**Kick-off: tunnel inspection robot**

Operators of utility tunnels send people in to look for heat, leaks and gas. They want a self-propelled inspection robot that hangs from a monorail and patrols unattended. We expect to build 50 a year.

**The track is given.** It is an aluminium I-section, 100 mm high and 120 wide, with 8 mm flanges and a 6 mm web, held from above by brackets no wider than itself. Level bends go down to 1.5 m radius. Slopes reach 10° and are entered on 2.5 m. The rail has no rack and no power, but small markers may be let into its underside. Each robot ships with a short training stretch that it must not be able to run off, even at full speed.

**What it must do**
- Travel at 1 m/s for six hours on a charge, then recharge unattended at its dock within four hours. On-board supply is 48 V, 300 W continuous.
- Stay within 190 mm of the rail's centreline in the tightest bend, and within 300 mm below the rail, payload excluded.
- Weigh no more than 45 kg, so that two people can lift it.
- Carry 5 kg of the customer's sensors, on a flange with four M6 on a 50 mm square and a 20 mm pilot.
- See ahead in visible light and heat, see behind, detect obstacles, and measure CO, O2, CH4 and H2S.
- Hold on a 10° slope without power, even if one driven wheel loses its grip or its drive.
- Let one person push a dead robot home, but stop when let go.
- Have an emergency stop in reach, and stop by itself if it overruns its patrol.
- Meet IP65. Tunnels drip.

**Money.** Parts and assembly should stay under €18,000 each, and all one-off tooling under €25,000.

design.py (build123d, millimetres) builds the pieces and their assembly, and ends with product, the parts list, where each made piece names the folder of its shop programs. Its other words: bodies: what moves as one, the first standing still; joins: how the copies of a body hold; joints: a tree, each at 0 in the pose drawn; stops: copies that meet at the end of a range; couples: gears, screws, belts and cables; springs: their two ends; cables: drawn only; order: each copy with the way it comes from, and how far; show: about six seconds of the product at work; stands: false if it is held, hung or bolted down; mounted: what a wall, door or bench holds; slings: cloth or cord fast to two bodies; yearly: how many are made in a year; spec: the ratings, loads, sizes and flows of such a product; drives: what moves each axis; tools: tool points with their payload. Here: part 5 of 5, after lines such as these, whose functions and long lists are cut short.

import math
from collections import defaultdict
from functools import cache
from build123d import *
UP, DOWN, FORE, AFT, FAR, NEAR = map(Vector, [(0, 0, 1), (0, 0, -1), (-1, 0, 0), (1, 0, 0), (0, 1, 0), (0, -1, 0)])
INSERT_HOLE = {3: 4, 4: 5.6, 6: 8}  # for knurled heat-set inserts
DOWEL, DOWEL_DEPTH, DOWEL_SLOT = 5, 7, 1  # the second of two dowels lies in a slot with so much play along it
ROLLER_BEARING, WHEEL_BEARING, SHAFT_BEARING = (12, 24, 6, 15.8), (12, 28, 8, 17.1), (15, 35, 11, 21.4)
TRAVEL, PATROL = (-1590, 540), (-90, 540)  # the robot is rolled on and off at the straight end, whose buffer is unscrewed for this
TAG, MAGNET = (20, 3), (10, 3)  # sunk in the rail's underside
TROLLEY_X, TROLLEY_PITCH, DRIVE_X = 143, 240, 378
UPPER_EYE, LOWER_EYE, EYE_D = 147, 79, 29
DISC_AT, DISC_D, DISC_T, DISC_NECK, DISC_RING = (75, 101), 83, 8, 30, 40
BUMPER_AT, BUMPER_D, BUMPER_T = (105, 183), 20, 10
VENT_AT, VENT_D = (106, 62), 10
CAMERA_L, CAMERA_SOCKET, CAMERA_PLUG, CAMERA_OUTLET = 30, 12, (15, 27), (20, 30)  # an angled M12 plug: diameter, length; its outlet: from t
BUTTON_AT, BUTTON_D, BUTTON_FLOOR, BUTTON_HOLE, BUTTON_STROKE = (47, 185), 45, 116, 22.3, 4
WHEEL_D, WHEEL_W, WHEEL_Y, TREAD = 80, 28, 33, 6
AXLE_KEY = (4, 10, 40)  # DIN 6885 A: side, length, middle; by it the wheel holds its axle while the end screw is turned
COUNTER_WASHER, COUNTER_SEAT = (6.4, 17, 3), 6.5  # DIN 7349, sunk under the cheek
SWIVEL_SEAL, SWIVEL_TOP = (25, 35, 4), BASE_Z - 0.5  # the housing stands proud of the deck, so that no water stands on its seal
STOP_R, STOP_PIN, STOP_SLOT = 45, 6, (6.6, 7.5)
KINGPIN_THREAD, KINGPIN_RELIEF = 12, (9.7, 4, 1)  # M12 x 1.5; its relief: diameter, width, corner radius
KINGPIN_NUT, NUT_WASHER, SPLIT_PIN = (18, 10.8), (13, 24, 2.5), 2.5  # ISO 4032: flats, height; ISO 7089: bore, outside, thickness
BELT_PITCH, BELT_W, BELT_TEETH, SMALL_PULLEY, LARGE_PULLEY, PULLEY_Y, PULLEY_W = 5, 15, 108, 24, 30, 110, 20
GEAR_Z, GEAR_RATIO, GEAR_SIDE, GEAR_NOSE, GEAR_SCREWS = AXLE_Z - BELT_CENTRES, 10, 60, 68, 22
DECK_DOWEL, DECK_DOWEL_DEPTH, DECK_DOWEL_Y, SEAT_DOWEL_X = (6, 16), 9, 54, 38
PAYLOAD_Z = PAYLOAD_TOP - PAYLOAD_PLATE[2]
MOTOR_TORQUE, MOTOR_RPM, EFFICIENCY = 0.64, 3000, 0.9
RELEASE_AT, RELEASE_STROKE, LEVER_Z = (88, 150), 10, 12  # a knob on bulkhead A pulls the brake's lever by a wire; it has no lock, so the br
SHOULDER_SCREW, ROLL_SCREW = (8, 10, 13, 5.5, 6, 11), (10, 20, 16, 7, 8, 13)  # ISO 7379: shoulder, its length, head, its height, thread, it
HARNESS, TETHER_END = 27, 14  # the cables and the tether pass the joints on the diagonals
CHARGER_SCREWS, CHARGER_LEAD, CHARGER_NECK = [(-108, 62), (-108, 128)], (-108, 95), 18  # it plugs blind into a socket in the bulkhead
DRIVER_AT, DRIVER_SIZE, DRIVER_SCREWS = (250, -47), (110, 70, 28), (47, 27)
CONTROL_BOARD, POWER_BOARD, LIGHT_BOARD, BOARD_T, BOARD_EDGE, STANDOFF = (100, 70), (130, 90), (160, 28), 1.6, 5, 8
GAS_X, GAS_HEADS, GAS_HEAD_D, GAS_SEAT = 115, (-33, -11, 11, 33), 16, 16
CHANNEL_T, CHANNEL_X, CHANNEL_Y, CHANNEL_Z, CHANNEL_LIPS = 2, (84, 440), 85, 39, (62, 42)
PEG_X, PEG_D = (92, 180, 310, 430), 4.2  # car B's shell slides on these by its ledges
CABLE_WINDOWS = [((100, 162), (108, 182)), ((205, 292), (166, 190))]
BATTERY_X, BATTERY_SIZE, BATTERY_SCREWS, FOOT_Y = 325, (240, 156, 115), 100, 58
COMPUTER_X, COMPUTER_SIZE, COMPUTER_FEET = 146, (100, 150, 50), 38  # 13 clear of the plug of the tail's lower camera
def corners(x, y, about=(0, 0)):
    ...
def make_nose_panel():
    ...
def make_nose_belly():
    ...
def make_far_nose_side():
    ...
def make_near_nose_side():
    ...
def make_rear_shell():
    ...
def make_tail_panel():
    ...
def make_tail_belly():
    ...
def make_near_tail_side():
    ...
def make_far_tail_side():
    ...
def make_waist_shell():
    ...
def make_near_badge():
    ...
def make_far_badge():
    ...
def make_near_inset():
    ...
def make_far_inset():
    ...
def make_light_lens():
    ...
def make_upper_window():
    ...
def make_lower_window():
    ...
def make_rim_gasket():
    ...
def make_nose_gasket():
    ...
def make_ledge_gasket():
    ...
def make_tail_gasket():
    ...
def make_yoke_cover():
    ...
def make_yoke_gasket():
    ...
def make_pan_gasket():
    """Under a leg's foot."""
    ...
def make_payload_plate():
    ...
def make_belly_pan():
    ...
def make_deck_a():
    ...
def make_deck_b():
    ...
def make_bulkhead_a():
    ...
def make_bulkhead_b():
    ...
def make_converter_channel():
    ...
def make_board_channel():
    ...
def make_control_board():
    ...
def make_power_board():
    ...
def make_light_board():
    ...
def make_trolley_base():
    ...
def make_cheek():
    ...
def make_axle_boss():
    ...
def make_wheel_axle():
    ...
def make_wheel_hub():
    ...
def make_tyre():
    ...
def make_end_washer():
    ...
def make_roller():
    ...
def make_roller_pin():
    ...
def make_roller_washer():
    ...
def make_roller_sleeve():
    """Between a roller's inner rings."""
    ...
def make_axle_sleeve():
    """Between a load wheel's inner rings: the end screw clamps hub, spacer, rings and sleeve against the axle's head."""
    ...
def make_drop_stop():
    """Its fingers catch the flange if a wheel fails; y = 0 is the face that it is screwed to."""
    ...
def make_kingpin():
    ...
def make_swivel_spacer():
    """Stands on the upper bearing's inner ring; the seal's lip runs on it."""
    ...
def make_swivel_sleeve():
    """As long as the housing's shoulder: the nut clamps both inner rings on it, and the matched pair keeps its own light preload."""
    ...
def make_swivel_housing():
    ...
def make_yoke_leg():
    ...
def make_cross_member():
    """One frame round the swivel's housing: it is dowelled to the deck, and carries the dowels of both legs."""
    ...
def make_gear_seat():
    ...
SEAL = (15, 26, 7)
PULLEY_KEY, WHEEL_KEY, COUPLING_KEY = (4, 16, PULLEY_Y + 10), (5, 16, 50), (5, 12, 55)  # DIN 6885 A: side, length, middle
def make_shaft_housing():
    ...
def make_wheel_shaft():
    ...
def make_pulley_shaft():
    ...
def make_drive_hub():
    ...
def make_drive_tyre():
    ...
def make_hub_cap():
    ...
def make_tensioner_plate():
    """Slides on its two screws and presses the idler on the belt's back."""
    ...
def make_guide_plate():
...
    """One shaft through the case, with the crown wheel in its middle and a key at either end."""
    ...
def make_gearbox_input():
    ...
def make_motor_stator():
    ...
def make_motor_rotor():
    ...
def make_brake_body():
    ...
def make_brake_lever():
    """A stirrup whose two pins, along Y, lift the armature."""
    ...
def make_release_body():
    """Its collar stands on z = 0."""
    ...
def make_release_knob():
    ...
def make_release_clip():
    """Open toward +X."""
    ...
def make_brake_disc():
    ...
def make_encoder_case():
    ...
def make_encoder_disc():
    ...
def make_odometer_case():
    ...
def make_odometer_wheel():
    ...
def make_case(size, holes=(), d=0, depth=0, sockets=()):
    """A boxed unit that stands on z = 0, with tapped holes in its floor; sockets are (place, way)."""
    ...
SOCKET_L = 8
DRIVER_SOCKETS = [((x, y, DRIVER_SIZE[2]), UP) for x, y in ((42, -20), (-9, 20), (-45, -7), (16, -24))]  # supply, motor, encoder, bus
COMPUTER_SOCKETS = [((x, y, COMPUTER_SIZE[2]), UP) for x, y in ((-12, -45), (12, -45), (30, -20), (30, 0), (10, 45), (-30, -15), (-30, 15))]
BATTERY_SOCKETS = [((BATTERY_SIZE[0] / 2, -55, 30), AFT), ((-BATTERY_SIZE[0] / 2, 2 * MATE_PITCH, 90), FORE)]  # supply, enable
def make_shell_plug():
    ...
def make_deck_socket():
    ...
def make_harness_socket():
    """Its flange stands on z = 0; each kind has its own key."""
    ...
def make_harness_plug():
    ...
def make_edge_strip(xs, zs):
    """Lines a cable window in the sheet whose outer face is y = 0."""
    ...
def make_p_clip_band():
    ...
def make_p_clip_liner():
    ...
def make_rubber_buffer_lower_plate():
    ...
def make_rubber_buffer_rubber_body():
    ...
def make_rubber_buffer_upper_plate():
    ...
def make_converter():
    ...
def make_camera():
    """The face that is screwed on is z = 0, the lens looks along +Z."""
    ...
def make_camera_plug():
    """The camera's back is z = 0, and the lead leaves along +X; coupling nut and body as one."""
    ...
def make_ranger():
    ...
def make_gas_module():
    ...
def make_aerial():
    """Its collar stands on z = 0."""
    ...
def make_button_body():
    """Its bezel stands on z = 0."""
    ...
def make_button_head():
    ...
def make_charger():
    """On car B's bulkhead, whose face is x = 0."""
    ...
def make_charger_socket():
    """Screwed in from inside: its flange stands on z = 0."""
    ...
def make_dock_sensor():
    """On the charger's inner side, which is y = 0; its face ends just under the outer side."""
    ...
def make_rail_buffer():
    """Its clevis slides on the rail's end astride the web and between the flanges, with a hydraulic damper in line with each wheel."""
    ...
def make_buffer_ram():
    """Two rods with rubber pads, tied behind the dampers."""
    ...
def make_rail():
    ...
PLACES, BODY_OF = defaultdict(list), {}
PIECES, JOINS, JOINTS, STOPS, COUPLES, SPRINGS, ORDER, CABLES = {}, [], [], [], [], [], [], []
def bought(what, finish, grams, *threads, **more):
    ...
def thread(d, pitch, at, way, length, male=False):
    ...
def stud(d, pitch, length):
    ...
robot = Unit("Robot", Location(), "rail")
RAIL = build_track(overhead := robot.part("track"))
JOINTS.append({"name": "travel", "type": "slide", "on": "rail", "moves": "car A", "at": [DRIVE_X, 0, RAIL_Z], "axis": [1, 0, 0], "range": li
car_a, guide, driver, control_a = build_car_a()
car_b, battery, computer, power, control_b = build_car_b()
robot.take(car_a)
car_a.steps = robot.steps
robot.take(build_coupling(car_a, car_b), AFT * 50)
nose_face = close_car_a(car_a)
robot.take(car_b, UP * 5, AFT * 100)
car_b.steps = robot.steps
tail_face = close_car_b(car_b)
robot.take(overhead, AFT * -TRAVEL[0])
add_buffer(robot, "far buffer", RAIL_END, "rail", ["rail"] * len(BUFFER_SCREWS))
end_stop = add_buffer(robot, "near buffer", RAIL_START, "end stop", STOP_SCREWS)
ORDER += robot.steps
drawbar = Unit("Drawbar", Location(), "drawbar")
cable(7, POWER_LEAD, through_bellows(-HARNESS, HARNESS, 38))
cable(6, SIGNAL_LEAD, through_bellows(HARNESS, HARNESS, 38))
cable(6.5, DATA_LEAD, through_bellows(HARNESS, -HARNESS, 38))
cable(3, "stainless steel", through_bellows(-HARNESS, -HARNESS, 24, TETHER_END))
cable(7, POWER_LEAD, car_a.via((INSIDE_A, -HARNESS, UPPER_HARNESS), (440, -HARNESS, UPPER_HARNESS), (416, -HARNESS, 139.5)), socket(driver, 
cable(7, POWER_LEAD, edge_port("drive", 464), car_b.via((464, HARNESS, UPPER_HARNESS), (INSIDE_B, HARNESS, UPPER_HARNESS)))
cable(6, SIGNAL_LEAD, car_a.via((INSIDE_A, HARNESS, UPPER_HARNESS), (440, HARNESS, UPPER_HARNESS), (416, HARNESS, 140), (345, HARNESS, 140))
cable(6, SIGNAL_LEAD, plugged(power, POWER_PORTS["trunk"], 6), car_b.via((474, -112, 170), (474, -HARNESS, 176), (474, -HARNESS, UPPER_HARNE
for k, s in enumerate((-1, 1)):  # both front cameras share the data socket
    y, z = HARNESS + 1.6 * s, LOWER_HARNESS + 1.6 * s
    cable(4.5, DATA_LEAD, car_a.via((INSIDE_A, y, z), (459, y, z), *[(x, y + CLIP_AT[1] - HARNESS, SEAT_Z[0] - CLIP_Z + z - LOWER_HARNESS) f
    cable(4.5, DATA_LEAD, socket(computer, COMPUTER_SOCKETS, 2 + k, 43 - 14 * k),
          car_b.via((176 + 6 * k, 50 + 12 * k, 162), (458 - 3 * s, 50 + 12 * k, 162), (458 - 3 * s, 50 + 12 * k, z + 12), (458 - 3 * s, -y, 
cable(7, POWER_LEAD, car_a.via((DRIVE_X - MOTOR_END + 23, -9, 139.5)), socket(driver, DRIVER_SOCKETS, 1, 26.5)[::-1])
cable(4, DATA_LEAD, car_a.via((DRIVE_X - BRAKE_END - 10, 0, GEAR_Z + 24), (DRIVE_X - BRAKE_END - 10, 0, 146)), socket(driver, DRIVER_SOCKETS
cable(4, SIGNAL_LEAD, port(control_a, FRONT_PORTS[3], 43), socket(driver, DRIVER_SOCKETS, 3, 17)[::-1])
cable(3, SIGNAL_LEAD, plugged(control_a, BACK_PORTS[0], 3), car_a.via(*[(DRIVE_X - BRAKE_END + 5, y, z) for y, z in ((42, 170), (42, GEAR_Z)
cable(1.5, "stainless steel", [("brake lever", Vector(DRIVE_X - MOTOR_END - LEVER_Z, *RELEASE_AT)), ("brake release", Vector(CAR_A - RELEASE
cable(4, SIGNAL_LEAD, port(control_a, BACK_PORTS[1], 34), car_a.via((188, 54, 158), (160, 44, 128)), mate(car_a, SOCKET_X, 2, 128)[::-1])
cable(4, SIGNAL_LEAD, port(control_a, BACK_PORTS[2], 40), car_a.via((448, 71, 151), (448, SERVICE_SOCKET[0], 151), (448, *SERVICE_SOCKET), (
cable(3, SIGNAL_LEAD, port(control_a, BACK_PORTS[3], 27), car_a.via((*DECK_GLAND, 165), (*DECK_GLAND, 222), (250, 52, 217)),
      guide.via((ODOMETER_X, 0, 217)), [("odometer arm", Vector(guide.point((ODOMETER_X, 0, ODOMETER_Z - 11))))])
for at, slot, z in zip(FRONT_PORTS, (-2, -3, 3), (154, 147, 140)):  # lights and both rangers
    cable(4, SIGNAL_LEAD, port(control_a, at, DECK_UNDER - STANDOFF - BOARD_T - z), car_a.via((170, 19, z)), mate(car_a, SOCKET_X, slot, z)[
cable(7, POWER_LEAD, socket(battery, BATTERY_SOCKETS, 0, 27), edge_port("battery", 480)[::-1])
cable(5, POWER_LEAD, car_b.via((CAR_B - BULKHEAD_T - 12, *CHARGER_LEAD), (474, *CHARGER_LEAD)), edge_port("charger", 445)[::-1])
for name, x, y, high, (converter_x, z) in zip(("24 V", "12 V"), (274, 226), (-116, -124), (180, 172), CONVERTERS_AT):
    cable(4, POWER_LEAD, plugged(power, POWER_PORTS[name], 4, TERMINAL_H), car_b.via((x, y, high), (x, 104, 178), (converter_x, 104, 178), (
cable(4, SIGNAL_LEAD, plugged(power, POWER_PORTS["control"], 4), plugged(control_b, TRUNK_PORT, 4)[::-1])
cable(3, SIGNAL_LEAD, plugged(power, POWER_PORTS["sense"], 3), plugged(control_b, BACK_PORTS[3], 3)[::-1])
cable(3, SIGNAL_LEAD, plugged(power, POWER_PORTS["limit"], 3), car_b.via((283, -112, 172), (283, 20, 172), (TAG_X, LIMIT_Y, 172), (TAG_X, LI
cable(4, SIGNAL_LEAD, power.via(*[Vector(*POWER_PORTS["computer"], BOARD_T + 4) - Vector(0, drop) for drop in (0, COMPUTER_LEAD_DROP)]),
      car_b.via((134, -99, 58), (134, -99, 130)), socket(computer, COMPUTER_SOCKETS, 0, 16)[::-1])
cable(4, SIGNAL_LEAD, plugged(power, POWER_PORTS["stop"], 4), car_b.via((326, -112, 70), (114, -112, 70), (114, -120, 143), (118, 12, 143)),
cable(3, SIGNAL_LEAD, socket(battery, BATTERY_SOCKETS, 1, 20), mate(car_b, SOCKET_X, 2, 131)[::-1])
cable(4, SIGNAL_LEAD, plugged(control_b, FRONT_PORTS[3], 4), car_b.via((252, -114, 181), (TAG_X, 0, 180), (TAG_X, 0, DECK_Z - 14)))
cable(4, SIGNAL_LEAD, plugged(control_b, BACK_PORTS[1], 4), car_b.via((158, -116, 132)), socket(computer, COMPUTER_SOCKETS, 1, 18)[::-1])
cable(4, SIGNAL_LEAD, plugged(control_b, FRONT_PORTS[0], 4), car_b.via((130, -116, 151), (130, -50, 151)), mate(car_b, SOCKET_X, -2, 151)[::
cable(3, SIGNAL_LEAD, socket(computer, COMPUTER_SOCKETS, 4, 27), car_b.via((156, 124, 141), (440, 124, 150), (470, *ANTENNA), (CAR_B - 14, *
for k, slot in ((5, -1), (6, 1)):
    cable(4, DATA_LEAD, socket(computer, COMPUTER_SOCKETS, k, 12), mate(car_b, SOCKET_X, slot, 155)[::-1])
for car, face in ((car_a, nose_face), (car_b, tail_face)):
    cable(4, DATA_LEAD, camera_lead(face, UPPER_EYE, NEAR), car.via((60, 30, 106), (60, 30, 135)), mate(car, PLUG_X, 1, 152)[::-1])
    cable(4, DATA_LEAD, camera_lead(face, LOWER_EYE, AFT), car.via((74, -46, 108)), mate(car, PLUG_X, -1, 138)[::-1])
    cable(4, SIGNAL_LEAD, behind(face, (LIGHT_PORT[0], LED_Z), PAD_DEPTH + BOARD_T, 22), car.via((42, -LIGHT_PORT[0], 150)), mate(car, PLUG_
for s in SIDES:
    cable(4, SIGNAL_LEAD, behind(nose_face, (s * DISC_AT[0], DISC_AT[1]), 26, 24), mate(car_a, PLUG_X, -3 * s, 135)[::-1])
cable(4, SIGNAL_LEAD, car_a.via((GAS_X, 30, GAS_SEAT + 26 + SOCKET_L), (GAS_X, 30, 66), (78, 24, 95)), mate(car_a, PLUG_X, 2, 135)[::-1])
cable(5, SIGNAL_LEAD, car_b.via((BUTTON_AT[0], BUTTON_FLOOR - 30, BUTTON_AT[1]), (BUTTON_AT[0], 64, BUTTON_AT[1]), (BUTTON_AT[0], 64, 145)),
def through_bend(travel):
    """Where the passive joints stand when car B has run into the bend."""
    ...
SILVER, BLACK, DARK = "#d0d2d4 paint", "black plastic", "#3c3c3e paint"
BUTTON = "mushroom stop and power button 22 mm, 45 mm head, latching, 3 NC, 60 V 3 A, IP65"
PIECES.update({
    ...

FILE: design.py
    "Camera plug": bought("angled keyed plug M12, 8 poles, moulded on its lead, shielded, IP67", BLACK, 14, thread(CAMERA_SOCKET, 1, (0, 0, 1), UP, SOCKET_L - 1)),
    "Ranger": bought("ultrasonic range sensor, 83 mm face, M30, 24 V 1 W, IP67", "#3c3c3e plastic", 110, stud(DISC_NECK, 1.5, 26)),
    "Ranger nut": bought("panel nut M30 x 1.5", BLACK, 3, thread(DISC_NECK, 1.5, (0, 0, 0), UP, 5)),
    "Bumper": bought("rubber buffer 20 x 10, M6", "#38383a rubber", 8, stud(6, 1, 8)),
    "Vent plug": bought("membrane vent plug M6, IP67", "stainless steel", 3, stud(6, 1, 8)),
    "Gas module": bought("gas sensor module for CO, O2, CH4 and H2S, sealed heads, 24 V 2 W", "#8e9092 plastic", 160),
    "Tag reader": bought("RFID reader 13.56 MHz, M16, 24 V 1 W, IP67", "#6a6c6e plastic", 130, stud(16, 1.5, 14)),
    "Service socket": bought("panel socket M16, 8 pins, with cap, IP67", BLACK, 30, stud(16, 1.5, 14)),
    "Breather": bought("membrane breather M16, IP67", BLACK, 12, stud(16, 1.5, 10)),
    "Aerial": bought("stub aerial 5 GHz, M12", "stainless steel", 20, stud(12, 1.5, 14)),
    "Button body": bought(BUTTON, "#9a9a98 plastic", 40, stud(22, 1, 16)),
    "Button head": bought(BUTTON, "#c4201c plastic", 12),
    "Button nut": bought("panel nut M22 x 1", BLACK, 2, thread(22, 1, (0, 0, 0), UP, 5)),
    "Tether end": bought("swaged swivel stud M6 for 3 mm wire rope", "stainless steel", 10, stud(6, 1, 10)),
})


def copies(name, shape):
    return [place * shape for place in PLACES[name]]


if __name__ == "__main__":
    camera, converter, harness_socket, harness_plug = make_camera(), make_converter(), make_harness_socket(), make_harness_plug()
    assembly = Compound(children=[
        *copies("Deck A", make_deck_a()),  # Deck A
        *copies("Cross member", make_cross_member()),  # Cross member
        *copies("Control board", make_control_board()),  # Control board
        *copies("Trolley base", make_trolley_base()),  # Trolley base
        *copies("Kingpin", make_kingpin()),  # Kingpin
        *copies("Roller pin", make_roller_pin()),  # Roller pin
        *copies("Roller", make_roller()),  # Roller
        *copies("Roller washer", make_roller_washer()),  # Roller washer

        *copies("Roller sleeve", make_roller_sleeve()),  # Roller sleeve
        *copies("Cheek", make_cheek()),  # Cheek
        *copies("Axle boss", make_axle_boss()),  # Axle boss
        *copies("Wheel axle", make_wheel_axle()),  # Wheel axle
        *copies("Axle sleeve", make_axle_sleeve()),  # Axle sleeve
        *copies("Drop stop", make_drop_stop()),  # Drop stop
        *copies("Wheel hub", make_wheel_hub()),  # Wheel hub
        *copies("Tyre", make_tyre()),  # Tyre
        *copies("End washer", make_end_washer()),  # End washer
        *copies("Swivel housing", make_swivel_housing()),  # Swivel housing
        *copies("Swivel spacer", make_swivel_spacer()),  # Swivel spacer
        *copies("Swivel sleeve", make_swivel_sleeve()),  # Swivel sleeve
        *copies("Guide plate", make_guide_plate()),  # Guide plate
        *copies("Pressure spring", make_pressure_spring()),  # Pressure spring
        *copies("Rocker", make_rocker()),  # Rocker
        *copies("Pressure axle", make_pressure_axle()),  # Pressure axle
        *copies("Axle spacer", make_axle_spacer()),  # Axle spacer
        *copies("Rocker pin", make_rocker_pin()),  # Rocker pin
        *copies("Odometer arm", make_odometer_arm()),  # Odometer arm
        *copies("Odometer spring", make_odometer_spring()),  # Odometer spring
        *copies("Yoke leg", make_yoke_leg()),  # Yoke leg
        *copies("Pan gasket", make_pan_gasket()),  # Pan gasket
        *copies("Shaft housing", make_shaft_housing()),  # Shaft housing
        *copies("Pulley shaft", make_pulley_shaft()),  # Pulley shaft
        *copies("Wheel shaft", make_wheel_shaft()),  # Wheel shaft
        *copies("Drive hub", make_drive_hub()),  # Drive hub
        *copies("Drive tyre", make_drive_tyre()),  # Drive tyre
        *copies("Hub cap", make_hub_cap()),  # Hub cap
        *copies("Tensioner plate", make_tensioner_plate()),  # Tensioner plate
        *copies("Gear seat", make_gear_seat()),  # Gear seat
        *copies("Yoke gasket", make_yoke_gasket()),  # Yoke gasket
        *copies("Yoke cover", make_yoke_cover()),  # Yoke cover
        *copies("Belly pan", make_belly_pan()),  # Belly pan
        *copies("Payload plate", make_payload_plate()),  # Payload plate
        *copies("Nose panel", make_nose_panel()),  # Nose panel
        *copies("Nose belly", make_nose_belly()),  # Nose belly
        *copies("Far nose side", make_far_nose_side()),  # Far nose side
        *copies("Near nose side", make_near_nose_side()),  # Near nose side
        *copies("Light lens", make_light_lens()),  # Light lens
        *copies("Upper window", make_upper_window()),  # Upper window
        *copies("Lower window", make_lower_window()),  # Lower window
        *copies("Light board", make_light_board()),  # Light board
        *copies("Nose gasket", make_nose_gasket()),  # Nose gasket
        *copies("Rim gasket", make_rim_gasket()),  # Rim gasket
        *copies("Rear shell", make_rear_shell()),  # Rear shell
        *copies("Ledge gasket", make_ledge_gasket()),  # Ledge gasket
        *copies("Deck B", make_deck_b()),  # Deck B
        *copies("Converter channel", make_converter_channel()),  # Converter channel
        *copies("Board channel", make_board_channel()),  # Board channel
        *copies("Power board", make_power_board()),  # Power board
        *copies("Drawbar", make_drawbar()),  # Drawbar
        *copies("Fork", make_fork()),  # Fork
        *copies("Roll fork", make_roll_fork()),  # Roll fork
        *copies("Drawbar end", make_drawbar_end()),  # Drawbar end
        *copies("Cross", make_cross()),  # Cross
        *copies("Bulkhead A", make_bulkhead_a()),  # Bulkhead A
        *copies("Release spring", make_release_spring()),  # Release spring
        *copies("Bellows flange", make_bellows_flange()),  # Bellows flange
        *copies("Flange ring", make_flange_ring()),  # Flange ring
        *copies("Bulkhead B", make_bulkhead_b()),  # Bulkhead B
        *copies("Bellows", make_bellows()),  # Bellows
        *copies("Tail panel", make_tail_panel()),  # Tail panel
        *copies("Tail belly", make_tail_belly()),  # Tail belly
        *copies("Near tail side", make_near_tail_side()),  # Near tail side
        *copies("Far tail side", make_far_tail_side()),  # Far tail side
        *copies("Waist shell", make_waist_shell()),  # Waist shell
        *copies("Near badge", make_near_badge()),  # Near badge
        *copies("Near inset", make_near_inset()),  # Near inset
        *copies("Far badge", make_far_badge()),  # Far badge
        *copies("Far inset", make_far_inset()),  # Far inset
        *copies("Tail gasket", make_tail_gasket()),  # Tail gasket
        *copies("Rail", make_rail()),  # Rail
        *copies("Deck socket", make_deck_socket()),  # Deck socket
        *copies("Dowel", make_dowel(DOWEL, 12)),  # Dowel
        *copies("Deck dowel", make_dowel(*DECK_DOWEL)),  # Deck dowel
        *copies("Servo drive", make_case(DRIVER_SIZE, corners(*DRIVER_SCREWS), 4, 10, DRIVER_SOCKETS)),  # Servo drive
        *copies("Hexagon standoff", make_hex_standoff()),  # Hexagon standoff
        *copies("Payload standoff", make_payload_standoff()),  # Payload standoff
        *copies("Gland M12", make_gland(12, 15, 22, 6.5)),  # Gland M12
        *copies("Stop pin", make_dowel(STOP_PIN, 16)),  # Stop pin
        *copies("Roller bearing inner ring", make_inner_ring(ROLLER_BEARING)),  # Roller bearing inner ring
        *copies("Roller bearing outer ring", make_outer_ring(ROLLER_BEARING)),  # Roller bearing outer ring
        *copies("Wheel bearing inner ring", make_inner_ring(WHEEL_BEARING)),  # Wheel bearing inner ring
        *copies("Wheel bearing outer ring", make_outer_ring(WHEEL_BEARING)),  # Wheel bearing outer ring
        *copies("Swivel bearing inner ring", make_inner_ring(SHAFT_BEARING)),  # Swivel bearing inner ring
        *copies("Swivel bearing outer ring", make_outer_ring(SHAFT_BEARING)),  # Swivel bearing outer ring
        *copies("Washer M12", make_ring(*NUT_WASHER[:2], 0, NUT_WASHER[2])),  # Washer M12
        *copies("Kingpin nut", make_nut(KINGPIN_THREAD, *KINGPIN_NUT)),  # Kingpin nut
        *copies("Split pin", make_split_pin()),  # Split pin
        *copies("Swivel seal", make_ring(*SWIVEL_SEAL[:2], 0, SWIVEL_SEAL[2])),  # Swivel seal
        *copies("Washer M6", make_ring(*COUNTER_WASHER[:2], 0, COUNTER_WASHER[2])),  # Washer M6
        *copies("Jack screw", make_jack_screw()),  # Jack screw
        *copies("Rocker bush", make_bush(10, 12, 9, 18)),  # Rocker bush
        *copies("Shoulder screw", make_shoulder_screw(SHOULDER_SCREW)),  # Shoulder screw
        *copies("Roll screw", make_shoulder_screw(ROLL_SCREW)),  # Roll screw
        *copies("Odometer wheel", make_odometer_wheel()),  # Odometer wheel
        *copies("Odometer case", make_odometer_case()),  # Odometer case
        *copies("Shaft bearing inner ring", make_inner_ring(SHAFT_BEARING)),  # Shaft bearing inner ring
        *copies("Shaft bearing outer ring", make_outer_ring(SHAFT_BEARING)),  # Shaft bearing outer ring
        *copies("Pulley key", make_key(PULLEY_KEY)),  # Pulley key
        *copies("Axle key", make_key(AXLE_KEY)),  # Axle key
        *copies("Coupling key", make_key(COUPLING_KEY)),  # Coupling key
        *copies("Shaft seal", make_ring(*SEAL[:2], 0, SEAL[2])),  # Shaft seal
        *copies("Wheel key", make_key(WHEEL_KEY)),  # Wheel key
        *copies("Idler stud", make_idler_stud()),  # Idler stud
        *copies("Idler roller", make_idler_roller()),  # Idler roller
        *copies("Belt", make_belt()),  # Belt
        *copies("Small pulley", make_pulley(SMALL_PULLEY)),  # Small pulley
        *copies("Large pulley", make_pulley(LARGE_PULLEY)),  # Large pulley
        *copies("Gearbox case", make_gearbox_case()),  # Gearbox case
        *copies("Gearbox input", make_gearbox_input()),  # Gearbox input
        *copies("Gearbox output", make_gearbox_output()),  # Gearbox output
        *copies("Motor stator", make_motor_stator()),  # Motor stator
        *copies("Motor rotor", make_motor_rotor()),  # Motor rotor
        *copies("Brake body", make_brake_body()),  # Brake body
        *copies("Brake disc", make_brake_disc()),  # Brake disc
        *copies("Brake lever", make_brake_lever()),  # Brake lever
        *copies("Release body", make_release_body()),  # Release body
        *copies("Release knob", make_release_knob()),  # Release knob
        *copies("Release clip", make_release_clip()),  # Release clip
        *copies("Encoder case", make_encoder_case()),  # Encoder case
        *copies("Encoder disc", make_encoder_disc()),  # Encoder disc
        *copies("P-clip band", make_p_clip_band()),  # P-clip band
        *copies("P-clip liner", make_p_clip_liner()),  # P-clip liner
        *copies("Shaft coupling", make_coupling()),  # Shaft coupling
        *copies("Set screw", make_set_screw()),  # Set screw
        *copies("Insert M3", make_ring(3, INSERT_HOLE[3], -5, 0)),  # Insert M3
        *copies("Shell plug", make_shell_plug()),  # Shell plug
        *copies("Insert M4", make_ring(4, INSERT_HOLE[4], -8, 0)),  # Insert M4
        *copies("Camera O-ring", make_o_ring(EYE_D)),  # Camera O-ring
        *copies("Camera", camera),  # Camera
        *copies("Thermal camera", camera),  # Thermal camera
        *copies("Camera plug", make_camera_plug()),  # Camera plug
        *copies("Insert M6", make_ring(6, INSERT_HOLE[6], -8, 0)),  # Insert M6
        *copies("Vent plug", make_studded(6, 8, VENT_D, 2.5)),  # Vent plug
        *copies("Ranger O-ring", make_o_ring(DISC_RING)),  # Ranger O-ring
        *copies("Ranger", make_ranger()),  # Ranger
        *copies("Ranger nut", make_nut(DISC_NECK, 36, 5)),  # Ranger nut
        *copies("Bumper", make_studded(6, 8, BUMPER_D, BUMPER_T)),  # Bumper
        *copies("Gas head O-ring", make_o_ring(GAS_HEAD_D)),  # Gas head O-ring
        *copies("Gas module", make_gas_module()),  # Gas module
        *copies("Clinch nut", make_round((4, -0.9), (5.4, -0.9), (5.4, 0), (7.9, 0), (7.9, 2), (4, 2))),  # Clinch nut
        *copies("Front edge strip", make_edge_strip(*CABLE_WINDOWS[0])),  # Front edge strip
        *copies("Upper edge strip", make_edge_strip(*CABLE_WINDOWS[1])),  # Upper edge strip
        *copies("Converter 24 V", converter),  # Converter 24 V
        *copies("Converter 12 V", converter),  # Converter 12 V
        *copies("Clinch standoff", make_ring(3, PEG_D, 0, CHANNEL_T + STANDOFF)),  # Clinch standoff
        *copies("Tag reader", make_studded(16, 14, 66, 38)),  # Tag reader
        *copies("Limit switch", make_studded(16, 14, 18, 40)),  # Limit switch
        *copies("Track tag", make_disc(*TAG)),  # Track tag
        *copies("Limit magnet", make_disc(*MAGNET)),  # Limit magnet
        *copies("Battery", make_case(BATTERY_SIZE, corners(BATTERY_SCREWS, FOOT_Y), 5, 10, BATTERY_SOCKETS)),  # Battery
        *copies("Computer", make_case(COMPUTER_SIZE, corners(COMPUTER_FEET, FOOT_Y), 4, 12, COMPUTER_SOCKETS)),  # Computer
        *copies("Rubber buffer lower plate", make_rubber_buffer_lower_plate()),  # Rubber buffer lower plate
        *copies("Rubber buffer rubber body", make_rubber_buffer_rubber_body()),  # Rubber buffer rubber body
        *copies("Rubber buffer upper plate", make_rubber_buffer_upper_plate()),  # Rubber buffer upper plate
        *copies("Locknut M4", make_nut(4, 7, 3.2, 1.8)),  # Locknut M4
        *copies("Fork bush", make_bush(8, 10, 9.5, 15)),  # Fork bush
        *copies("Power socket", harness_socket),  # Power socket
        *copies("Power plug", harness_plug),  # Power plug
        *copies("Signal socket", harness_socket),  # Signal socket
        *copies("Signal plug", harness_plug),  # Signal plug
        *copies("Data socket", harness_socket),  # Data socket
        *copies("Data plug", harness_plug),  # Data plug
        *copies("Tether end", make_studded(6, 10, 9, TETHER_END)),  # Tether end
        *copies("Service socket", make_studded(16, 14, 24, 31)),  # Service socket
        *copies("Breather", make_studded(16, 10, 26, 23)),  # Breather
        *copies("Aerial", make_aerial()),  # Aerial
        *copies("Tail ranger", camera),  # Tail ranger
        *copies("Button body", make_button_body()),  # Button body
        *copies("Button head", make_button_head()),  # Button head
        *copies("Button nut", make_nut(22, 27, 5)),  # Button nut
        *copies("Charger", make_charger()),  # Charger
        *copies("Charger socket", make_charger_socket()),  # Charger socket
        *copies("Charger O-ring", make_o_ring(CHARGER_NECK)),  # Charger O-ring
        *copies("Docking sensor", make_dock_sensor()),  # Docking sensor
        *copies("Rail buffer", make_rail_buffer()),  # Rail buffer
        *copies("Buffer ram", make_buffer_ram()),  # Buffer ram
        *copies("Button screw M3x10", make_screw("Button screw", 3, 10)),  # Button screw M3x10
        *copies("Button screw M3x6", make_screw("Button screw", 3, 6)),  # Button screw M3x6
        *copies("Button screw M3x8", make_screw("Button screw", 3, 8)),  # Button screw M3x8
        *copies("Button screw M4x10", make_screw("Button screw", 4, 10)),  # Button screw M4x10
        *copies("Button screw M4x12", make_screw("Button screw", 4, 12)),  # Button screw M4x12
        *copies("Button screw M4x16", make_screw("Button screw", 4, 16)),  # Button screw M4x16
        *copies("Button screw M4x8", make_screw("Button screw", 4, 8)),  # Button screw M4x8
        *copies("Button screw M5x10", make_screw("Button screw", 5, 10)),  # Button screw M5x10
        *copies("Button screw M5x12", make_screw("Button screw", 5, 12)),  # Button screw M5x12
        *copies("Button screw M5x16", make_screw("Button screw", 5, 16)),  # Button screw M5x16
        *copies("Button screw M5x20", make_screw("Button screw", 5, 20)),  # Button screw M5x20
        *copies("Button screw M5x25", make_screw("Button screw", 5, 25)),  # Button screw M5x25
        *copies("Button screw M6x25", make_screw("Button screw", 6, 25)),  # Button screw M6x25
        *copies("Cap screw M3x35", make_screw("Cap screw", 3, 35)),  # Cap screw M3x35
        *copies("Cap screw M3x8", make_screw("Cap screw", 3, 8)),  # Cap screw M3x8
        *copies("Cap screw M4x12", make_screw("Cap screw", 4, 12)),  # Cap screw M4x12
        *copies("Cap screw M4x20", make_screw("Cap screw", 4, 20)),  # Cap screw M4x20
        *copies("Cap screw M4x30", make_screw("Cap screw", 4, 30)),  # Cap screw M4x30
        *copies("Cap screw M5x16", make_screw("Cap screw", 5, 16)),  # Cap screw M5x16
        *copies("Cap screw M5x20", make_screw("Cap screw", 5, 20)),  # Cap screw M5x20
        *copies("Cap screw M5x30", make_screw("Cap screw", 5, 30)),  # Cap screw M5x30
        *copies("Cap screw M5x50", make_screw("Cap screw", 5, 50)),  # Cap screw M5x50
        *copies("Cap screw M6x16", make_screw("Cap screw", 6, 16)),  # Cap screw M6x16
        *copies("Cap screw M6x20", make_screw("Cap screw", 6, 20)),  # Cap screw M6x20
        *copies("Cap screw M6x25", make_screw("Cap screw", 6, 25)),  # Cap screw M6x25
        *copies("Sunk screw M3x10", make_screw("Sunk screw", 3, 10)),  # Sunk screw M3x10
        *copies("Sunk screw M4x16", make_screw("Sunk screw", 4, 16)),  # Sunk screw M4x16
        *copies("Sunk screw M4x20", make_screw("Sunk screw", 4, 20)),  # Sunk screw M4x20
        *copies("Sunk screw M5x16", make_screw("Sunk screw", 5, 16)),  # Sunk screw M5x16
        *copies("Sunk screw M5x20", make_screw("Sunk screw", 5, 20)),  # Sunk screw M5x20
        *copies("Sunk screw M6x16", make_screw("Sunk screw", 6, 16)),  # Sunk screw M6x16
        *copies("Sunk screw M6x30", make_screw("Sunk screw", 6, 30)),  # Sunk screw M6x30
        *copies("Sealed sunk screw M4x12", make_screw("Sunk screw", 4, 12)),  # Sealed sunk screw M4x12
        *copies("Sealed sunk screw M4x16", make_screw("Sunk screw", 4, 16)),  # Sealed sunk screw M4x16
        *copies("Sealed sunk screw M5x20", make_screw("Sunk screw", 5, 20)),  # Sealed sunk screw M5x20
        *copies("Sealed sunk screw M5x12", make_screw("Sunk screw", 5, 12)),  # Sealed sunk screw M5x12
    ])

RATIO = GEAR_RATIO * LARGE_PULLEY / SMALL_PULLEY
PULL = round(MOTOR_TORQUE * RATIO * EFFICIENCY / (WHEEL_D / 2000))
PAYLOAD = 5
INTO_BEND = range(0, PATROL[1] + 1, 30)

product = {
    "name": "Two-car monorail inspection robot",
    "yearly": 50,
    "pieces": PIECES,
    "bodies": {body: [copy for copy in BODY_OF if BODY_OF[copy] == body] for body in dict.fromkeys(BODY_OF.values())},
    "joins": JOINS,
    "joints": JOINTS,
    "stops": STOPS,
    "couples": COUPLES,
    "slings": [["Bellows-1", "car A", "car B"]],  # a rubber bellows, bonded to a flange on each car: it folds between them and tows nothing
    "springs": SPRINGS,
    "drives": [{"joint": "travel", "by": ["Motor stator-1", "Motor rotor-1"], "rated": PULL, "peak": 3 * PULL, "speed": round(MOTOR_RPM / RATIO / 60 * math.pi * WHEEL_D), "brake": True}],
    "tools": [{"on": "Payload plate-1", "at": [DRIVE_X, 0, PAYLOAD_Z], "payload_kg": PAYLOAD}],  # further sensors hang from this plate, and have 24 V and CAN from the service socket
    # Supply rails
    #   48 V: battery, 30 A, charged at 5 A by the receiver; main fuse 15 A on the power board
    #   48 V for the drive: two relays in series on the power board; the first closes after 1 s and charges the drive through 47 ohm (1.2 A), the second bridges that after 2 s; 2 x 2.5 mm2 through the bellows
    #   24 V, 3 A: converter -> power board -> control board B, and by the signal trunk (with CAN and stop loop) control board A
    #   12 V, 5 A: converter -> power board -> by an 8 A plug to the computer, which feeds the three cameras (PoE) and the tail ranger (USB)
    #   3.3 V, 0.5 A: a regulator on each control board
    # Loads and inputs
    #   motor, 5.5 A, 16.5 A peak: servo drive, 20 A peak, by a shielded 4 x 1 mm2; its encoder: servo drive, by its own lead
    #   servo drive: CAN and enable from control board A
    #   enable, 24 V, 50 mA: switched from the 24 V rail by two transistors in series on the power board, one for each stop contact; it comes only when the drive's 48 V stand and the second relay is in
    #   brake, 0.4 A, and front lights, 0.1 A: switched outputs of control board A, a lead each; the brake's coil is clamped at 20 V, so that it grips in 20 ms
    #   before each patrol the drive pulls against the closed brake, and the robot stays at its dock if the encoder turns
    #   two rangers, gas module, odometer (through the deck's gland) and service socket: control board A, a lead each
    #   tail lights, tag reader and the computer's CAN: control board B, a lead each; aerial: computer, by coax
    #   docking sensors: plugged into the receiver, whose plug and the bulkhead's socket carry them to the power board; the tag at home zeroes the odometer
    #   stop button: two contacts feed the relays' coils; the third switches the battery off
    #   limit switch, past either end of the patrol: in series with both contacts, by its own lead to the power board
    #   either contact, the limit switch or a broken loop takes the drive's enable (safe torque off) and the brake's output away at once, so that the relays open without current
    #   backing off a limit: while control board B sends pulses by the sense lead, the power board bridges the limit switch, never the stop button; the robot then creeps homeward at 0.1 m/s until the magnet has reset the switch
    #   both relays: control board B reads the voltage behind each at switch-on, and doesn't start the drive if one has stuck
    #   what sits in a shell is reached through its plug and the deck's socket, so that a robot with car B open is switched off
    "cables": CABLES,
    "order": ORDER,
    "show": [
        {"light": True, "seconds": 0.3},
        {"move": through_bend(PATROL[0]), "seconds": 0.9},
        *[{"move": through_bend(x), "seconds": 0.12 if x else 0.55, "steady": True} for x in INTO_BEND],
        *[{"move": through_bend(x), "seconds": 0.12, "steady": True} for x in reversed(INTO_BEND[:-1])],
        {"move": {"stop button": BUTTON_STROKE}, "seconds": 0.3},
        {"move": {"brake release": RELEASE_STROKE}, "seconds": 0.3},
        {"move": {"brake release": 0}, "seconds": 0.15},
    ],
    "stands": False,
    "mounted": [RAIL],
    "spec": {"grams": 62400, "volts": 48, "watts": 300, "ip": 65, "run_hours": 6},
}
